We supply spare parts for excavators. Our dealers need a hydraulic bladder accumulator for the pilot oil circuit, to smooth pressure peaks and keep enough oil under pressure to move the control spools and lower the arm after the engine stops.

1. The line runs at 35 bar, with peaks of 40. After the engine stops, we need at least 80 cm³ of oil back before the pressure falls to 15 bar, at any temperature from -20 to 80 °C. Flow is up to 25 l/min either way.
2. Dealers will also sell it, with a different gas charge, for lines up to 180 bar. The vessel must not yield at 2.5 times that or burst at 4 times.
3. It stands upright on an existing G1/2 (ISO 228) male stud, with no strap. The stud enters 14 mm and its washer needs a flat face 28 mm across.
4. Room: 100 mm across and 280 mm high, complete.
5. Mass: 3.5 kg at most, since the stud carries it all.
6. Workshops charge and check the nitrogen with a standard 8V1 charging head. The gas valve must be protected from knocks and mud.
7. A dealer's workshop must be able to renew the rubber with hand tools, without cutting or welding the vessel.
8. If somebody slackens a fastener under pressure, the oil and gas connections must not fly out.
9. It works outdoors, in rain and mud.
10. We expect 4,000 a year, at a factory cost of about 60 euros.
11. The maker is a forging and machining shop with a small rubber press. It can't close the ends of a tube hot, and assembly is by hand.

---

**How much gas, and how strong a bottle**

The oil that comes back sets the gas volume. I charge to 12 bar, so the 40 bar peak is 41/13 = 3.2 times the charge in absolute terms, under the 4 that I allow a folding bladder. The worst case is cold: at -20 °C the charge falls to 13 × 253/293 = 11.2 bar absolute, and the ratio rises to 3.7. Gas held at 36 bar absolute then fills 0.31 of the bottle. In a quick discharge to 16 bar absolute it grows by 2.25^(1/1.4) = 1.78 times, which returns about 0.245 of the gas volume. For 80 cm³ I need about 330 cm³, and I aim at 410.

For the other lines I rate the vessel at 206 bar (3,000 psi). It must hold 450 bar without yielding and 720 without bursting.

An 87 mm bottle with an 8 mm wall has a 71 mm bore. The straight part holds about 413 cm³ and the ends 65, and the bladder's rubber and the fittings inside take about 65 back. Hoop stress at the bore is 20.6 × (43.5² + 35.5²)/(43.5² - 35.5²) = 103 MPa at the rating, and 225 at 450 bar. Pressure vessel steel P355 carries that. A 10 mm wall would add about 0.35 kg, which is more than the mass limit leaves once oil is inside.

A tube closed at both ends would need no seam, but this maker can't close one. Turning the upper part from solid would cut about two thirds of a 6 kg bar into swarf. So I forge a cup and a dish, turn both all over and join them with one electron-beam weld round the barrel. Axial stress there is 41 MPa, less than half the hoop stress. The seam lies 42 mm above the mouth, where a tool can reach through and dress its root. The cost aim rules out stainless steel; carbon steel with a powder coat does the job.

**An oil port that can't leave**

The rubber has to come out without cutting the vessel. A screwed lid across the full bore would make that easy, but at 180 bar it has 18 × 3,959 mm² = 71 kN on it. A 35 mm mouth has 17 kN, and a folded bladder passes through it. A port screwed into that mouth would be the cheapest closure, but whoever unscrews it under pressure has that 17 kN behind it.

So the port body is held from inside. Its 34.5 mm head passes the mouth, then rests in a 42 mm ring that doesn't. The ring is two C45 halves joined by a moulded nitrile cushion. It goes in folded, about 30 mm across its corners, and springs flat. At 206 bar it carries 20.6 × 962 = 19.8 kN onto a flat seat in the base, so nothing wedges the mouth open. The head bears on the ring at about 134 MPa.

Outside, an M30x1.5 round nut pulls the port down through a spacer. The spacer's spigot closes the groove for a 29.4 × 3.1 O-ring. In the 2.5 mm radial gap the cord is squeezed 19%, and a PTFE ring backs it.

With the nut alone, the spacer would follow it when somebody undoes it under pressure, and the O-ring would blow out. So two keepers, the halves of a flat ring, hold the spacer without the nut, against 20.6 × (962 - 707) = 5.3 kN at 206 bar. They slide in from the sides and rest on a 30 mm land on the port, 1.5 mm thick: about 65 MPa on the land's face and 40 in shear at its root. The keepers, 1.1 mm thick, see 51 in shear; their bending isn't worked out yet. They stay 0.3 mm clear of the spacer, so that the nut clamps the spacer alone.

The nut's recess keeps them from sliding out. If the nut is undone under pressure, the spacer follows it for 0.3 mm and clamps them on the land before the recess uncovers them. At 35 bar it does so with 0.9 kN.

That recess sets the nut's size. At 40 mm across, its slots would leave 0.25 mm of wall round the recess; at 42 they leave 1.25, and the same hook spanner fits. Nearly three turns of thread remain in engagement. Clamping and oil together put 12 kN on them, some 40 MPa in shear.

The port body is turned from C45 bar. The G1/2 thread is 15 mm deep, in a 28.3 mm end that holds the whole washer face and still passes through the nut. Two 24 mm flats let the fitter hold the port against the stud. They overlap the last 2 mm of the thread, where the wall is only 1.5 mm. As a tube that thin all round, it would see 20.6 × 10.5/1.52 = 142 MPa, and 310 at 450 bar, where normalised C45 yields at about 305. Unless a closer sum clears the two thin strips, the flats must start above the thread.

**Keeping rubber out of the oil line**

When the oil has gone, the gas presses the bladder onto the port. A fixed plate with 2 mm holes would need 30 of them for the flow, and their edges would mark the rubber each time. I use a poppet: the bladder lands on its smooth 24 mm head and pushes it 4 mm down onto a 45 degree seat. A spring holds it open with about 14 N, and with 24 N when shut. That is 24/452 = 0.05 MPa on the head, far below the charge.

Oil passes six 4.5 mm holes round the guide, 95 mm² in all: 4.4 m/s at 25 l/min. The opening round the raised head is about twice that area. The full dynamic pressure of 4.4 m/s on the head is under 4 N, so the flow shouldn't drag the poppet shut.

**The gas end**

The bladder is nitrile, 2 mm thick with a 4 mm tip, compression moulded in one piece. Its neck is bonded to a flange on the gas stem. The bead is squeezed from 4.9 to 4 mm in a recess in the shell, and the stem's shoulder sets that figure. Pressure pushes the shoulder against the shell from inside, so the stem stays in even without its nut.

The stem is turned from C45 and zinc plated. It ends in the 8V1 nipple itself, so the bought valve core is the only joint in the gas passage, and a bought sealing cap backs it up. A 2 mm orifice limits the shear on the rubber if the gas is lost.

An M18x1.5 nut clamps the stem over a pressed sheet collar. A turned, chromed steel cap screws onto the same thread by hand and covers the valve. Both round nuts are turned and slotted for hook spanners. O-ring, back-up ring, M5 locknut, valve core and valve cap are bought.

**Putting it together**

1. Weld, dress, test and coat the shell, and print the warning on it.
2. Bond the bladder to the stem, fold it, draw it in stem first, and fit collar and gas nut.
3. Build spring, poppet and locknut into the port body.
4. Push the port right into the shell, feed the ring in folded, let it open and draw the port back through it.
5. Fit O-ring, back-up ring and spacer, stick the keepers to the port with neutral silicone sealant, so that they can't turn or rattle, and fit the port nut, then the valve core.
6. Proof-test with 80 bar of gas inside, let down to 12 bar, leak-test and fit both caps.

**Against the brief**

- Oil returned: met by calculation, about 100 cm³ at -20 °C, the worst case.
- Flow of 25 l/min: met on area; whether thick oil at -20 °C drags the poppet shut has to be calculated, and the poppet's steadiness is to be tested.
- No yield at 450 bar, no burst at 720: the barrel meets both by calculation; at 720 bar its mean hoop stress is 72 × 35.5/8 = 320 MPa, and P355 breaks at about 490. The ring's pocket and the port's flats are the places to watch; the stress in both, and the pocket's fatigue at 180 bar, must be worked out first. Both limits are to be tested.
- Lines to 180 bar: these need at least 52 bar of gas, charged at 20 °C, to stay within the ratio of 4 at -20 °C.
- Stud: met, 15 mm of thread and a 28 mm face. Vibration on the stud is to be tested.
- Room: met, 87 mm across and 246 high with the cap.
- Mass: met, 3.15 kg dry and about 3.4 with its oil.
- Charging and protection: met for the charging head and for knocks, with an 8V1 nipple under a steel cap. The cap has no seal of its own, so mud is to be tested.
- Renewing the rubber: both ends come apart with hook spanners, open spanners and a valve core key, without cutting or welding. Folding the ring out through the mouth by hand is to be tested. The bladder has to be supplied bonded to a new stem, and the cushion moulded onto a new ring.
- Slackened fasteners: met for port and stem, and for the spacer if the keepers, which hold it without the nut, prove stiff enough. With no pressure to clamp them they can drop out once the nut is off, so the engine must not be started until keepers and nut are back. Not met for the valve core, which is held only by its thread and flies out if it is unscrewed under gas. Any standard core does that, so this stays open: the stem needs a valve that can't be unscrewed under gas, or the buyer must agree to a warning alone. The warning, not in the model yet, is to tell the fitter to empty the gas through the charging head before touching it. Pressure must still be released first.
- Outdoors: to be tested. Blackened nuts, spacer, keepers and port would need an oil film against rust, which rain and mud wash off, so they are zinc plated like the stem. A layer of 8 µm takes 4 × 8 = 32 µm on a metric thread's pitch diameter. Tolerance 6g leaves that on the port's M30 thread, and 6G in both nuts; the G1/2 thread is cut 0.04 mm large.
- Cost: not costed. Carbon steel, one seam, a pressed collar and bought valve parts serve it, but the 60 euros need quotes for 4,000 a year.
- The maker: forging, turning, rubber and hand assembly suit it. Electron-beam welding isn't among its trades, so a subcontractor has to be found.

One weakness remains in use. Without gas, oil presses the bladder onto the orifice, with about 1 MPa of shear in the rubber at 40 bar and 5 at 206. It must never be run or tested uncharged, so an interval for checking the gas has to be set before release.

design.py (build123d, millimetres) builds the pieces and their assembly, and ends with product, the parts list, where each made piece names the folder of its shop programs. Its other words: bodies: what moves as one, the first standing still; joins: how the copies of a body hold; joints: a tree, each at 0 in the pose drawn; after: joints that move first; stops: copies that meet at the end of a range; springs: their two ends; order: each copy with the way it comes from, and how far; show: about six seconds of the product at work; stands: false if it is held, hung or bolted down; mounted: what a wall, door or bench holds; comes_out: pulls right out; part_of: the larger machine; yearly: how many are made in a year; spec: the ratings, loads, sizes and flows of such a product; aside: pushed off its place meanwhile; fills: oil, gas, sand, potting or vacuum in a vessel, not drawn.

FILE: design.py
"""Hydraulic bladder accumulator for an excavator's pilot circuit: 0.4 litre, rated 206 bar, charged for a 35 bar line."""
from math import radians, sqrt, tan

from build123d import *


EDGE, THREAD_LEAD, DRILL_POINT = 0.3, 0.6, 0.3  # broken edges in mm, chamfers of threads in pitches, points of drills in diameters

# Threads: major diameter, pitch
OIL_D, OIL_P = 20.955, 1.814  # G1/2 port, ISO 228
GAS_D, GAS_P = 7.7, 0.794  # 8V1 (Vg8, 0.305-32) for the charging head, ISO 4570
CORE_D, CORE_P = 5.3, 0.705  # 5V1, ISO 4570
SHANK_D, SHANK_P = 30, 1.5  # M30x1.5
STEM_D, STEM_P = 18, 1.5  # M18x1.5
TAIL_D, TAIL_P = 5, 0.8  # M5

# Shell, from the face of its mouth; cones by their angle to the axis
SHELL_D, SHELL_L = 87, 160
BASE_Z, BASE_ANGLE, BASE_R = 18.5, 50, 32
SHOULDER_Z, SHOULDER_ANGLE, SHOULDER_R = 134, 39, 24
WALL, TOP_R, TOP_STOCK, MOUTH_D, GAS_HOLE_D = 8, 24, 0.5, 35, 18.5
LEAD_IN, LEAD_ANGLE = 1.5, 20  # for the O-ring
LEAD_STEP = LEAD_IN * tan(radians(LEAD_ANGLE))
CEILING, CEILING_R, RECESS_D, RECESS_H, SEAT_R = 148, 10, 31, 2, 0.5  # thick top, recessed for the bladder's bead
RING_SEAT, POCKET_D, FLOOR_ANGLE, FLOOR_R = 11.5, 42.3, 60, 14  # thick base, recessed for the folding ring
SEAM_Z = 42  # square butt at the foot of the barrel, where a tool reaches its root through the mouth

# Slotted nuts, spacer and collar
PORT_NUT_D, PORT_NUT_H, PORT_SLOT_W = 42, 10, 5  # hook spanner DIN 1810, 40-42
NUT_RECESS_D, NUT_RECESS_H = 35.5, 3.5  # over the keepers and their land
GAS_NUT_D, GAS_NUT_H, GAS_SLOT_W = 30, 7, 4  # hook spanner DIN 1810, 30-32
SLOTS, SLOT_DEPTH, NUT_BEVEL, NUT_BEVEL_H = 4, 2, 2.5, 1.5
SPACER_D, SPACER_H = 40, 2.5
GLAND_L = 5.7  # JIS B 2406, for a G30 ring and one backup ring
SPIGOT_D, SPIGOT_H, SLIP_D = MOUTH_D - 0.1, RING_SEAT - GLAND_L, SHANK_D + 0.1
COLLAR_TOP_D, COLLAR_CREASE_D, COLLAR_CREASE_H, COLLAR_D = 48.5, 54.5, 5, 58.5
COLLAR_T, COLLAR_R = 0.8, 1.6

# Folding ring: two steel halves and the cushion moulded onto them
RING_D, RING_BORE, RING_H, RING_EDGE, RING_GAP, LEDGE_D, LEDGE_Z = 42, 30.3, 7, 0.6, 1.5, 34.8, 4.5
CUSHION_H, CUSHION_LIP, CUSHION_BORE = 2, 1, 35.2

# Port body, from its lower face
PORT_D, PORT_L, OIL_SEAT_D = 28.3, 24.5, 28  # holds the whole G1/2 seat, and still passes through the port nut
PORT_AF, PORT_FLAT_Z = 24, 13  # spanner flats, well clear of the seat
SHELL_AT = PORT_L + PORT_NUT_H + SPACER_H
SHANK_LEAD, RELIEF_D, RELIEF_Z, LAND_Z, HEAD_D = 1, 27.7, 29.8, 37.5, 34.5
KEEPER_LAND_Z, KEEPER_Z, KEEPER_NECK_D = 31.6, 33.1, 28  # the land that carries the keepers, just under the spacer
KEEPER_D, KEEPER_BORE, KEEPER_H, KEEPER_GAP = 35, 28.2, 1.1, 0.5
HEAD_Z = SHELL_AT + RING_SEAT + LEDGE_Z
PORT_TOP = SHELL_AT + RING_SEAT + RING_H + CUSHION_H
OIL_L, OIL_BORE, WEB_Z, WEB_TOP, GUIDE_D, CHAMBER_D, SEAT = 15, 19.15, 32, 44.5, 6.5, 20, 2
WEB_HOLES, WEB_HOLE_D, WEB_CIRCLE = 6, 4.5, 14
PORT_SEAL, BACKUP_H = (29.4, 3.1), 1.25  # JIS B 2401 G30

# Poppet, from the underside of its head
LIFT, POPPET_D, POPPET_H, POPPET_R, ROD_D = 4, CHAMBER_D + 2 * SEAT, 5.5, 1.5, GUIDE_D - 0.06
POPPET_AT = PORT_TOP - SEAT + LIFT
ROD_L, TAIL_L, TAIL_NECK_D, TAIL_NECK_L = POPPET_AT - WEB_Z, 8, 3.8, 1.3
POPPET_SPRING = dict(wire=0.9, outer=9, active_coils=5, free_length=20.5, fitted_length=POPPET_AT - WEB_TOP)

# Bladder as moulded, at the shell's heights
RUBBER, BLADDER_GAP, BLADDER_TAPER, BLADDER_END_R, BLADDER_TOP_R, TIP_PAD = 2, 2, 1, 22, 6, 4
BLADDER_Z = POPPET_AT + POPPET_H + 0.5 - SHELL_AT
NECK_D, BEAD_D, BEAD_R, BEAD_SQUEEZE = 23.6, 28.4, 1, 0.9

# Gas stem, from the underside of its flange
FLANGE_D, FLANGE_H, FLANGE_R, STOP_D, STEM_THREAD_Z, STEM_L = 30.5, 3, 1, 24, 14, 54
STEM_FLAT_Z, STEM_FLAT_D, STEM_AF, NIPPLE_Z, GAS_L = 35, 16, 13, 43, 9
ORIFICE_D, THROAT_Z = 2, 18  # too fine for oil to push an empty bladder into
CORE_BORE, CORE_THREAD_L, TAPER_AT, TAPER_ANGLE, THROAT_D = 4.6, 7.8, 9.2, 17, 3.9  # core chamber, ISO 20562
TAPER_END = TAPER_AT + (CORE_BORE - THROAT_D) / 2 / tan(radians(TAPER_ANGLE / 2))
STOP_Z = FLANGE_H + RUBBER + RECESS_H
STEM_AT = SHELL_AT + CEILING + RECESS_H - STOP_Z

# Short valve core and sealing cap, by their depth under the stem's end
CORE_TOP, CORE_THREAD_AT, CORE_END, CORE_L, CORE_BARREL_D, CORE_HOLE_D, CORE_AF = 2.8, 4.5, 15, 19.5, 3.2, 2.2, 1.6
PIN_TOP, PIN_D, PIN_HEAD_D, PIN_CUP_D, PIN_CUP_H, PIN_LIFT = 0.3, 1, 2.6, 2.8, 2, 1.5
VALVE_CAP_AF, VALVE_CAP_L, VALVE_CAP_DEPTH = 10, 10, 6.5
VALVE_AT = STEM_AT + STEM_L

# Cap, from its rim
CAP_D, CAP_L, CAP_R, CAP_EDGE = 23, 41.5, 1.2, 0.5
CAP_GROOVES, GROOVE_R, GROOVE_DEPTH = (7, 33.5), 3, 0.9
KNURL_D, KNURL_TEETH, KNURL_ROW, KNURL_DEPTH, KNURL_MARGIN = CAP_D + 0.06, 48, 1.2, 0.1, 0.1
CAP_BORE, CAP_DEPTH, CAP_THREAD_L = STEM_D - STEM_P, 40, 21
COLLAR_AT = SHELL_AT + SHELL_L
CAP_AT = COLLAR_AT + COLLAR_T + GAS_NUT_H


def profile(*corners):
    """A half section through (radius, z) corners; a third number rounds that corner."""
    with BuildSketch(Plane.XZ) as half:
        Polygon(*[c[:2] for c in corners], align=None)
        for r, z, radius in (c for c in corners if len(c) == 3):
            fillet(half.vertices().sort_by_distance((r, z))[0], radius)
    return half.sketch


def boss(d, z0, z1, mode=Mode.ADD):
    with Locations((0, 0, (z0 + z1) / 2)):
        Cylinder(d / 2, z1 - z0, mode=mode)


def bore(d, z0, z1):
    boss(d, z0, z1, Mode.SUBTRACT)


def flats(across, z0, z1):
    with PolarLocations(across, 2), Locations((0, 0, (z0 + z1) / 2)):
        Box(across, across, z1 - z0, mode=Mode.SUBTRACT)


def rims(piece, *places):
    """The circular edges at these (diameter, z)."""
    return [piece.edges().filter_by(GeomType.CIRCLE).sort_by_distance((d / 2, 0, z))[0] for d, z in places]


def shoulder(depth, top, radius):
    """Corners of the surface at this depth under the shell's skin, from the barrel to a flat at height top."""
    r, high = SHELL_D / 2 - depth, SHOULDER_Z - depth * tan(radians(SHOULDER_ANGLE / 2))
    return [(r, high, SHOULDER_R - depth), (r - (top - high) * tan(radians(SHOULDER_ANGLE)), top, radius)]


def base_outside():
    return [(SHELL_D / 2 - BASE_Z * tan(radians(BASE_ANGLE)), 0), (SHELL_D / 2, BASE_Z, BASE_R), (SHELL_D / 2, SEAM_Z)]


def base_inside():
    r, floor = SHELL_D / 2 - WALL, RING_SEAT + RING_H
    return [(r, SEAM_Z), (r, floor + (r - POCKET_D / 2) / tan(radians(FLOOR_ANGLE)), FLOOR_R), (POCKET_D / 2, floor),
            (POCKET_D / 2, RING_SEAT, SEAT_R), (MOUTH_D / 2, RING_SEAT, EDGE), (MOUTH_D / 2, LEAD_IN)]


def shell_inside():
    top = CEILING + RECESS_H
    return [(SHELL_D / 2 - WALL, SEAM_Z), *shoulder(WALL, CEILING, CEILING_R),
            (RECESS_D / 2, CEILING, SEAT_R), (RECESS_D / 2, top, SEAT_R), (GAS_HOLE_D / 2, top)]


def make_shell():
    top = SHELL_L + TOP_STOCK
    with BuildPart() as shell:
        revolve(profile(*shell_inside(), (GAS_HOLE_D / 2, top), *shoulder(0, top, TOP_R)[::-1], (SHELL_D / 2, SEAM_Z)))
        split(bisect_by=Plane.XY.offset(SHELL_L), keep=Keep.BOTTOM)
        chamfer(rims(shell, (GAS_HOLE_D, CEILING + RECESS_H)), EDGE)
    return shell.part


def make_shell_base():
    with BuildPart() as base:
        revolve(profile(*base_outside(), *base_inside(), (MOUTH_D / 2 + LEAD_STEP, 0)))
    return base.part


def make_port_body():
    with BuildPart() as port:
        boss(PORT_D, 0, PORT_L)
        revolve(profile((0, PORT_L), (PORT_D / 2, PORT_L), (SHANK_D / 2, PORT_L + SHANK_LEAD), (SHANK_D / 2, RELIEF_Z), (0, RELIEF_Z)))
        boss(RELIEF_D, RELIEF_Z, KEEPER_LAND_Z)
        boss(SHANK_D, KEEPER_LAND_Z, KEEPER_Z)
        boss(KEEPER_NECK_D, KEEPER_Z, LAND_Z)
        revolve(profile((0, LAND_Z), (SHANK_D / 2 - LEAD_STEP, LAND_Z), (SHANK_D / 2, LAND_Z + LEAD_IN), (SHANK_D / 2, HEAD_Z), (0, HEAD_Z)))
        boss(HEAD_D, HEAD_Z, PORT_TOP)
        bore(OIL_D, 0, OIL_L)
        bore(OIL_BORE, 0, WEB_Z)
        bore(GUIDE_D, WEB_Z, WEB_TOP)
        bore(CHAMBER_D, WEB_TOP, PORT_TOP)
        chamfer(rims(port, (CHAMBER_D, PORT_TOP)), SEAT)
        chamfer(rims(port, (HEAD_D, HEAD_Z), (HEAD_D, PORT_TOP), (SHANK_D, KEEPER_LAND_Z)), EDGE)
        chamfer(rims(port, (PORT_D, 0)), (PORT_D - OIL_SEAT_D) / 2)
        with Locations((0, 0, (WEB_Z + WEB_TOP) / 2)), PolarLocations(WEB_CIRCLE / 2, WEB_HOLES):
            Cylinder(WEB_HOLE_D / 2, WEB_TOP - WEB_Z, mode=Mode.SUBTRACT)
        flats(PORT_AF, PORT_FLAT_Z, PORT_L)
    return port.part


def make_ring_half():
    """Two of them lie flat in the base's pocket and cup the port's head"""
    with BuildPart() as ring:
        boss(RING_D, 0, RING_H)
        bore(RING_BORE, 0, LEDGE_Z)
        bore(LEDGE_D, LEDGE_Z, RING_H)
        chamfer(rims(ring, (RING_BORE, LEDGE_Z)), EDGE)
        chamfer(rims(ring, (RING_D, 0)), RING_EDGE)
        split(bisect_by=Plane.YZ.offset(RING_GAP / 2))
    return ring.part


def make_cushion_ring():
    """Hinges the halves together and keeps the bladder out of their gaps; oil passes its bore, so it bears no pressure"""
    edge = CUSHION_H - CUSHION_LIP
    outer = POCKET_D / 2 + edge * tan(radians(FLOOR_ANGLE))
    with BuildPart() as cushion:
        revolve(profile((CUSHION_BORE / 2, 0), (POCKET_D / 2, 0), (outer, edge), (outer, CUSHION_H, CUSHION_LIP / 2), (CUSHION_BORE / 2, CUSHION_H)))
    return cushion.part


def make_spacer():
    top = SPACER_H + SPIGOT_H
    with BuildPart() as spacer:
        boss(SPACER_D, 0, SPACER_H)
        boss(SPIGOT_D, SPACER_H, top)
        bore(SLIP_D, 0, top)
        chamfer(rims(spacer, (SPACER_D, 0), (SPACER_D, SPACER_H)), EDGE)
    return spacer.part


def make_keeper():
    """Two of them lie on the port's land and stop the spacer when the port nut is undone under pressure"""
    with BuildPart() as keeper:
        boss(KEEPER_D, 0, KEEPER_H)
        bore(KEEPER_BORE, 0, KEEPER_H)
        split(bisect_by=Plane.YZ.offset(KEEPER_GAP / 2))
    return keeper.part


def slotted_nut(thread, d, height, slot):
    """A round nut for a hook spanner, standing on its bearing face."""
    with BuildPart() as nut:
        revolve(profile((0, 0), (d / 2, 0), (d / 2, height - NUT_BEVEL_H), (d / 2 - NUT_BEVEL, height), (0, height)))
        bore(thread, 0, height)
        chamfer(rims(nut, (d, 0)), EDGE)
        with PolarLocations(d / 2, SLOTS):
            Box(2 * SLOT_DEPTH, slot, 2 * height, mode=Mode.SUBTRACT)
    return nut.part


def make_port_nut():
    """Recessed over the keepers, so that they can't slide out"""
    blank = slotted_nut(SHANK_D, PORT_NUT_D, PORT_NUT_H, PORT_SLOT_W)
    with BuildPart() as nut:
        add(blank)
        bore(NUT_RECESS_D, 0, NUT_RECESS_H)
    return nut.part


def make_gas_nut():
    return slotted_nut(STEM_D, GAS_NUT_D, GAS_NUT_H, GAS_SLOT_W)


def make_poppet():
    """The bladder lands on its smooth head, whose rim a collet holds while the locknut is run on"""
    end = -ROD_L - TAIL_L
    with BuildPart() as poppet:
        boss(POPPET_D, 0, POPPET_H)
        boss(ROD_D, -ROD_L, 0)
        boss(TAIL_NECK_D, end, -ROD_L)
        boss(TAIL_D, end, -ROD_L - TAIL_NECK_L)
        chamfer(rims(poppet, (POPPET_D, 0)), SEAT)
        chamfer(rims(poppet, (TAIL_D, end)), THREAD_LEAD * TAIL_P)
        fillet(rims(poppet, (POPPET_D, POPPET_H)), POPPET_R)
    return poppet.part


def core_taper(end, mode=Mode.ADD):
    with Locations((0, 0, end - (TAPER_AT + TAPER_END) / 2)):
        Cone(THROAT_D / 2, CORE_BORE / 2, TAPER_END - TAPER_AT, mode=mode)


def make_gas_stem():
    """It ends in the charging nipple, so that the valve core is the only joint in the gas passage."""
    with BuildPart() as stem:
        boss(FLANGE_D, 0, FLANGE_H)
        fillet(rims(stem, (FLANGE_D, 0), (FLANGE_D, FLANGE_H)), FLANGE_R)
        boss(STOP_D, FLANGE_H, STOP_Z)
        boss(STEM_D, STOP_Z, STEM_FLAT_Z)
        chamfer(rims(stem, (STEM_D, STEM_FLAT_Z)), (STEM_D - STEM_FLAT_D) / 2)
        boss(STEM_FLAT_D, STEM_FLAT_Z, NIPPLE_Z)
        boss(GAS_D, NIPPLE_Z, STEM_L)
        revolve(profile((0, 0), (ORIFICE_D / 2, 0), (ORIFICE_D / 2, THROAT_Z - DRILL_POINT * (THROAT_D - ORIFICE_D)),
                        (THROAT_D / 2, THROAT_Z), (THROAT_D / 2, STEM_L), (0, STEM_L)), mode=Mode.SUBTRACT)
        core_taper(STEM_L, Mode.SUBTRACT)
        bore(CORE_BORE, STEM_L - TAPER_AT, STEM_L)
        bore(CORE_D, STEM_L - CORE_THREAD_L, STEM_L)
        chamfer(rims(stem, (GAS_D, STEM_L)), THREAD_LEAD * GAS_P)
        chamfer(rims(stem, (ORIFICE_D, 0)), EDGE)
        flats(STEM_AF, STEM_FLAT_Z, NIPPLE_Z)
    return stem.part


def bag(wall, pad):
    """Corners of the bladder's outside, or at this depth within it, from the tip to the flat round the neck."""
    upper = shoulder(WALL + BLADDER_GAP + wall, CEILING - wall, BLADDER_TOP_R - wall)
    return [(0, BLADDER_Z + pad), (upper[0][0] - BLADDER_TAPER, BLADDER_Z + pad, BLADDER_END_R - pad), *upper]


def make_bladder():
    """Seamless; its neck is buttoned over the stem's flange, which squeezes the bead into the shell's recess.
    Drawn as moulded: the precharge spreads it to the wall and the oil folds it"""
    neck, top = NECK_D / 2, CEILING + RECESS_H + BEAD_SQUEEZE
    with BuildPart() as bladder:
        revolve(profile(*bag(0, 0), (BEAD_D / 2, CEILING), (BEAD_D / 2, top, BEAD_R), (neck, top, BEAD_R),
                        (neck, CEILING - RUBBER), *bag(RUBBER, TIP_PAD)[::-1]))
    return bladder.part


def make_collar(d=COLLAR_D):
    crease = Vector(COLLAR_CREASE_D / 2, -COLLAR_CREASE_H)
    flare = Vector(0, -d / 2).rotate(Axis.Z, SHOULDER_ANGLE)
    with BuildPart() as collar:
        with BuildSketch(Plane.XZ):
            with BuildLine():
                FilletPolyline((GAS_HOLE_D / 2, 0), (COLLAR_TOP_D / 2, 0), crease, crease + flare, radius=COLLAR_R)
                offset(amount=COLLAR_T, side=Side.LEFT)
            make_face()
        revolve()
        Cylinder(d / 2, d, mode=Mode.INTERSECT)
    return collar.part


def make_valve_core():
    with BuildPart() as core:
        boss(THROAT_D, -TAPER_AT, -CORE_TOP)
        flats(CORE_AF, -CORE_THREAD_AT, -CORE_TOP)
        boss(CORE_D, EDGE - CORE_THREAD_L, -CORE_THREAD_AT)
        core_taper(0)
        boss(CORE_BARREL_D, -CORE_END, -TAPER_END)
        bore(CORE_HOLE_D, -CORE_END, 0)
    return core.part


def make_valve_pin():
    with BuildPart() as pin:
        boss(PIN_D, -PIN_TOP - CORE_L, -PIN_TOP)
        boss(PIN_HEAD_D, PIN_LIFT - CORE_TOP, -PIN_TOP)
        boss(PIN_CUP_D, -CORE_END - PIN_CUP_H, -CORE_END)
    return pin.part


def knurl(d, z0, z1):
    """A round band covered with small pyramids."""
    rows = round((z1 - z0) / KNURL_ROW)

    def point(i, j):
        return Vector(d / 2 - KNURL_DEPTH * ((i + j) % 2), 0, z0 + (z1 - z0) * j / rows).rotate(Axis.Z, 180 * i / KNURL_TEETH)

    ends = [[point(i, j) for i in range(2 * KNURL_TEETH)] for j in (0, rows)]
    facets = [[point(i, j), point(i + side, j), point(i, row)] for j in range(rows + 1) for i in range(j % 2, 2 * KNURL_TEETH, 2)
              for side in (-1, 1) for row in (j - 1, j + 1) if 0 <= row <= rows]
    return Solid(Shell([Face(Wire.make_polygon(corners)) for corners in ends + facets]))


def make_cap():
    land = sqrt(GROOVE_R ** 2 - (GROOVE_R - GROOVE_DEPTH) ** 2) + KNURL_MARGIN
    limits = [CAP_EDGE + KNURL_MARGIN, *(z + side * land for z in CAP_GROOVES for side in (-1, 1)), CAP_L - CAP_R - KNURL_MARGIN]
    bands = list(zip(limits[::2], limits[1::2]))
    with BuildPart() as cap:
        boss(CAP_D, 0, CAP_L)
        fillet(rims(cap, (CAP_D, CAP_L)), CAP_R)
        chamfer(rims(cap, (CAP_D, 0)), CAP_EDGE)
        with Locations(*[(0, 0, z) for z in CAP_GROOVES]):
            Torus(CAP_D / 2 - GROOVE_DEPTH + GROOVE_R, GROOVE_R, mode=Mode.SUBTRACT)
        for band in bands:
            bore(CAP_D, *band)
        add([knurl(KNURL_D, *band) for band in bands])
        bore(CAP_BORE, 0, CAP_DEPTH)
        bore(STEM_D, 0, CAP_THREAD_L)
    return cap.part


def tube(outer, inner, length):
    with BuildPart() as ring:
        boss(outer, 0, length)
        bore(inner, 0, length)
    return ring.part


def make_poppet_spring(spring=POPPET_SPRING):
    return tube(spring["outer"], spring["outer"] - 2 * spring["wire"], spring["fitted_length"])


def make_backup_ring():
    return tube(SPIGOT_D, SLIP_D, BACKUP_H)


def make_o_ring(inner, cord):
    with BuildPart() as ring:
        Torus((inner + cord) / 2, cord / 2)
    return ring.part


def make_poppet_nut(across=8, hexagon=4.7, collar=7.5, height=6.2):
    with BuildPart() as nut:
        with BuildSketch():
            RegularPolygon(across / 2, 6, major_radius=False)
        extrude(amount=hexagon)
        boss(collar, hexagon, height)
        bore(TAIL_D, 0, height)
    return nut.part


def make_valve_cap():
    with BuildPart() as cap:
        with BuildSketch(Plane.XY.offset(-VALVE_CAP_DEPTH)):
            RegularPolygon(VALVE_CAP_AF / 2, 6, major_radius=False)
        extrude(amount=VALVE_CAP_L)
        bore(GAS_D, -VALVE_CAP_DEPTH, 0)
    return cap.part


def thread(male, d, pitch, z0, z1):
    return {"male": male, "d": d, "pitch": pitch, "from": [0, 0, z0], "to": [0, 0, z1]}


def made(folder, material, finish, *threads):
    return {"folder": folder, "material": material, "finish": finish, "threads": list(threads)}


if __name__ == "__main__":
    ring_half, keeper = make_ring_half(), make_keeper()
    assembly = Compound(children=[
        Location((0, 0, SHELL_AT)) * make_shell(),  # Shell-1
        Location((0, 0, SHELL_AT)) * make_shell_base(),  # Shell base-1
        Location((0, 0, 0), (0, 0, 90)) * make_port_body(),  # Port body-1
        *[Location((0, 0, SHELL_AT + RING_SEAT), (0, 0, turn)) * ring_half for turn in (0, 180)],  # Ring half
        Location((0, 0, PORT_TOP - CUSHION_H)) * make_cushion_ring(),  # Cushion ring-1
        Location((0, 0, SHELL_AT + SPIGOT_H + BACKUP_H + PORT_SEAL[1] / 2)) * make_o_ring(*PORT_SEAL),  # Port O-ring-1
        Location((0, 0, SHELL_AT + SPIGOT_H)) * make_backup_ring(),  # Backup ring-1
        Location((0, 0, SHELL_AT - SPACER_H)) * make_spacer(),  # Spacer-1
        *[Location((0, 0, KEEPER_Z), (0, 0, turn)) * keeper for turn in (0, 180)],  # Keeper
        Location((0, 0, SHELL_AT - SPACER_H), (180, 0, 15)) * make_port_nut(),  # Port nut-1
        Location((0, 0, POPPET_AT)) * make_poppet(),  # Poppet-1
        Location((0, 0, WEB_TOP)) * make_poppet_spring(),  # Poppet spring-1
        Location((0, 0, WEB_Z), (180, 0, 30)) * make_poppet_nut(),  # Poppet nut-1
        Location((0, 0, SHELL_AT)) * make_bladder(),  # Bladder-1
        Location((0, 0, STEM_AT)) * make_gas_stem(),  # Gas stem-1
        Location((0, 0, COLLAR_AT)) * make_collar(),  # Collar-1
        Location((0, 0, COLLAR_AT + COLLAR_T), (0, 0, -15)) * make_gas_nut(),  # Gas nut-1
        Location((0, 0, VALVE_AT)) * make_valve_core(),  # Valve core-1
        Location((0, 0, VALVE_AT)) * make_valve_pin(),  # Valve pin-1
        Location((0, 0, VALVE_AT)) * make_valve_cap(),  # Valve cap-1
        Location((0, 0, CAP_AT)) * make_cap(),  # Cap-1
    ])

UP, DOWN = [0, 0, 1], [0, 0, -1]
C45, FREE_CUTTING, NBR, BLACK = "steel C45", "free-cutting steel 11SMnPb30", "rubber NBR", "blackened steel"
P355, GREY = "pressure vessel steel P355", "#8c8c86 paint"
VALVE_CORE = "high-pressure valve core 5V1, ISO 20562, short, with its spring and NBR seals, 350 bar"
RATED_BAR = 206
CAP_OFF, VALVE_CAP_OFF = 30 * 360, 12 * 360

product = {
    "name": "Hydraulic bladder accumulator",
    "yearly": 4000,
    "pieces": {
        "Shell": made("shell", P355, GREY),  # textured powder coat
        "Shell base": made("shell_base", P355, GREY),
        "Port body": made("port_body", C45, "zinc steel", thread(True, SHANK_D, SHANK_P, PORT_L, RELIEF_Z), thread(False, OIL_D, OIL_P, 0, OIL_L)),
        "Ring half": made("ring_half", C45, BLACK),  # dark phosphate, as a key for the rubber
        "Cushion ring": made("cushion_ring", NBR, "black rubber"),
        "Spacer": made("spacer", C45, "zinc steel"),
        "Port nut": made("port_nut", C45, "zinc steel", thread(False, SHANK_D, SHANK_P, NUT_RECESS_H, PORT_NUT_H)),
        "Poppet": made("poppet", C45, BLACK, thread(True, TAIL_D, TAIL_P, -ROD_L - TAIL_L, -ROD_L - TAIL_NECK_L)),
        "Poppet spring": made("poppet_spring", "spring steel", "steel"),
        "Bladder": made("bladder", NBR, "black rubber"),
        "Gas stem": made("gas_stem", C45, "zinc steel", thread(True, STEM_D, STEM_P, STEM_THREAD_Z, STEM_FLAT_Z),
                         thread(True, GAS_D, GAS_P, STEM_L - GAS_L, STEM_L), thread(False, CORE_D, CORE_P, STEM_L - CORE_THREAD_L, STEM_L)),
        "Collar": made("collar", "steel DC01", "zinc steel"),
        "Gas nut": made("gas_nut", C45, "zinc steel", thread(False, STEM_D, STEM_P, 0, GAS_NUT_H)),
        "Cap": made("cap", FREE_CUTTING, "chrome", thread(False, STEM_D, STEM_P, 0, CAP_THREAD_L)),
        "Port O-ring": {"bought": "ORING 29.4x3.1", "material": NBR},
        "Backup ring": {"bought": "PTFE backup ring 30 x 35 x 1.25", "material": "PTFE", "finish": "white plastic", "grams": 0.7},
        "Keeper": made("keeper", C45, "zinc steel"),
        "Poppet nut": {"bought": "ISO7040 M5"},
        "Valve core": {"bought": VALVE_CORE, "material": "brass", "finish": "nickel", "grams": 0.6,
                       "threads": [thread(True, CORE_D, CORE_P, -CORE_THREAD_AT, EDGE - CORE_THREAD_L)]},
        "Valve pin": {"bought": VALVE_CORE, "material": "brass", "finish": "brass", "grams": 0.2},
        "Valve cap": {"bought": "high-pressure valve cap 8V1 with its NBR seal, 350 bar", "material": "brass", "finish": "brass", "grams": 5,
                      "threads": [thread(False, GAS_D, GAS_P, -VALVE_CAP_DEPTH, 0)]},
    },
    "bodies": {
        "vessel": ["Shell-1"],
        "poppet": ["Poppet-1", "Poppet nut-1"],
        "pin": ["Valve pin-1"],
        "valve cap": ["Valve cap-1"],
        "cap": ["Cap-1"],
    },
    "joins": [
        ["Shell base-1", "Shell-1", "weld"],  # centred in a jig, electron-beam welded right through, dressed on both sides and proof-tested
        ["Bladder-1", "Gas stem-1", "glue"],  # the neck is hot-bonded to the flange under a ring drawn down the stem, and stays clamped in use
        *[["Cushion ring-1", f"Ring half-{n}", "overmould"] for n in (1, 2)],
        *[[f"Keeper-{n}", "Port body-1", "glue"] for n in (1, 2)],  # neutral silicone sealant, which peels off
        ["Port nut-1", "Port body-1", "glue"],  # removable thread locker, 40 N m
        ["Gas nut-1", "Gas stem-1", "glue"],  # removable thread locker, 25 N m
    ],
    "joints": [
        {"name": "oil valve", "type": "slide", "on": "vessel", "moves": "poppet", "at": [0, 0, WEB_TOP], "axis": DOWN, "range": [0, LIFT]},
        {"name": "gas valve", "type": "slide", "on": "vessel", "moves": "pin", "at": [0, 0, VALVE_AT], "axis": DOWN, "range": [0, PIN_LIFT],
         "after": {"cap": CAP_OFF, "valve cap": VALVE_CAP_OFF}},
        {"name": "cap", "type": "screw", "on": "vessel", "moves": "cap", "at": [0, 0, CAP_AT], "axis": UP, "pitch": STEM_P,
         "range": [0, CAP_OFF], "comes_out": True},
        {"name": "valve cap", "type": "screw", "on": "vessel", "moves": "valve cap", "at": [0, 0, VALVE_AT], "axis": UP, "pitch": GAS_P,
         "range": [0, VALVE_CAP_OFF], "comes_out": True, "after": {"cap": CAP_OFF}},
    ],
    "stops": [
        {"joint": "oil valve", "at": 0, "between": ["Poppet nut-1", "Port body-1"]},
        {"joint": "oil valve", "at": LIFT, "between": ["Poppet-1", "Port body-1"]},
        {"joint": "gas valve", "at": 0, "between": ["Valve pin-1", "Valve core-1"]},
        {"joint": "gas valve", "at": PIN_LIFT, "between": ["Valve pin-1", "Valve core-1"]},
        {"joint": "cap", "at": 0, "between": ["Cap-1", "Gas nut-1"]},
        {"joint": "valve cap", "at": 0, "between": ["Valve cap-1", "Gas stem-1"]},
    ],
    "springs": [
        {"copy": "Poppet spring-1", "from": ["vessel", [0, 0, WEB_TOP]], "to": ["poppet", [0, 0, POPPET_AT]]},
    ],
    "order": [
        {"put": ["Shell-1"]},
        {"put": ["Shell base-1"], "from": DOWN, "travel": 10},
        {"group": "bladder", "steps": [{"put": ["Bladder-1"]}, {"put": ["Gas stem-1"], "from": UP, "travel": 15}]},
        {"put": ["@bladder"], "from": DOWN, "travel": 200},  # folded, through the mouth
        {"put": ["Collar-1"], "from": UP, "travel": 50},
        {"put": ["Gas nut-1"], "from": UP, "travel": 40},
        {"group": "oil valve", "steps": [
            {"put": ["Port body-1"]},
            {"put": ["Poppet spring-1"], "from": UP, "travel": 20},
            {"put": ["Poppet-1"], "from": UP, "travel": 40},
            {"put": ["Poppet nut-1"], "from": DOWN, "travel": 40}]},
        {"put": ["@oil valve"], "from": DOWN, "travel": 30},
        {"group": "folding ring", "steps": [{"put": ["Ring half-1", "Ring half-2"]}, {"put": ["Cushion ring-1"], "from": UP, "travel": 5}]},
        # The oil valve is pushed right in against the limp bladder. The ring follows folded double, 30 across its corners,
        # and springs flat; the port is drawn back through it and pulls it into its pocket.
        {"put": ["@folding ring"], "from": DOWN, "travel": 25,
         "aside": {copy: [0, 0, 105] for copy in ("Port body-1", "Poppet-1", "Poppet spring-1", "Poppet nut-1")}},
        {"put": ["Port O-ring-1"], "from": DOWN, "travel": 50},
        {"put": ["Backup ring-1"], "from": DOWN, "travel": 50},
        {"put": ["Spacer-1"], "from": DOWN, "travel": 50},
        {"put": ["Keeper-1"], "from": [1, 0, 0], "travel": 40},  # stuck on before the nut surrounds them
        {"put": ["Keeper-2"], "from": [-1, 0, 0], "travel": 40},
        {"put": ["Port nut-1"], "from": DOWN, "travel": 40},
        {"put": ["Valve core-1", "Valve pin-1"], "from": UP, "travel": 25},
        {"put": ["Valve cap-1"], "from": UP, "travel": 12},
        {"put": ["Cap-1"], "from": UP, "travel": 40},
    ],
    "show": [
        {"move": {"cap": CAP_OFF}, "seconds": 1.2},
        {"move": {"valve cap": VALVE_CAP_OFF}, "seconds": 0.7},
        {"move": {"gas valve": PIN_LIFT}, "seconds": 0.4},
        {"move": {"oil valve": LIFT}, "seconds": 0.6},
        {"move": {"gas valve": 0}, "seconds": 0.3},
        {"move": {"valve cap": 0}, "seconds": 0.7},
        {"move": {"cap": 0}, "seconds": 1.2},
        {"move": {"oil valve": 0}, "seconds": 0.6},
    ],
    "stands": False,
    "mounted": ["Port body-1"],
    "part_of": "excavator pilot oil circuit",
    "fills": [{"in": "Bladder-1", "of": "nitrogen", "litres": 0.31}],  # as moulded; 0.4 when spread by the precharge
    "spec": {
        "size": [SHELL_D, SHELL_D, CAP_AT + CAP_L],
        "grams": 3150,
        "mates": [["Port body-1", "G1/2 port"], ["Gas stem-1", "8V1 male"]],
        "loads": [{"in": copy, "bar": RATED_BAR} for copy in ("Shell-1", "Shell base-1", "Port body-1", "Gas stem-1")],
        "flows": [
            {"of": "mineral oil", "bar": RATED_BAR, "in": [0, 0, 2], "out": [POPPET_D, 0, POPPET_AT + 1],
             "open": {"oil valve": 0}, "shut": {"oil valve": LIFT}, "bore": WEB_HOLE_D},
            {"of": "nitrogen", "bar": RATED_BAR, "in": [PIN_HEAD_D - 0.7, 0, VALVE_AT - CORE_TOP / 2], "out": [0, 0, STEM_AT + FLANGE_H],
             "open": {"gas valve": PIN_LIFT}, "shut": {"gas valve": 0}},
        ],
    },
}
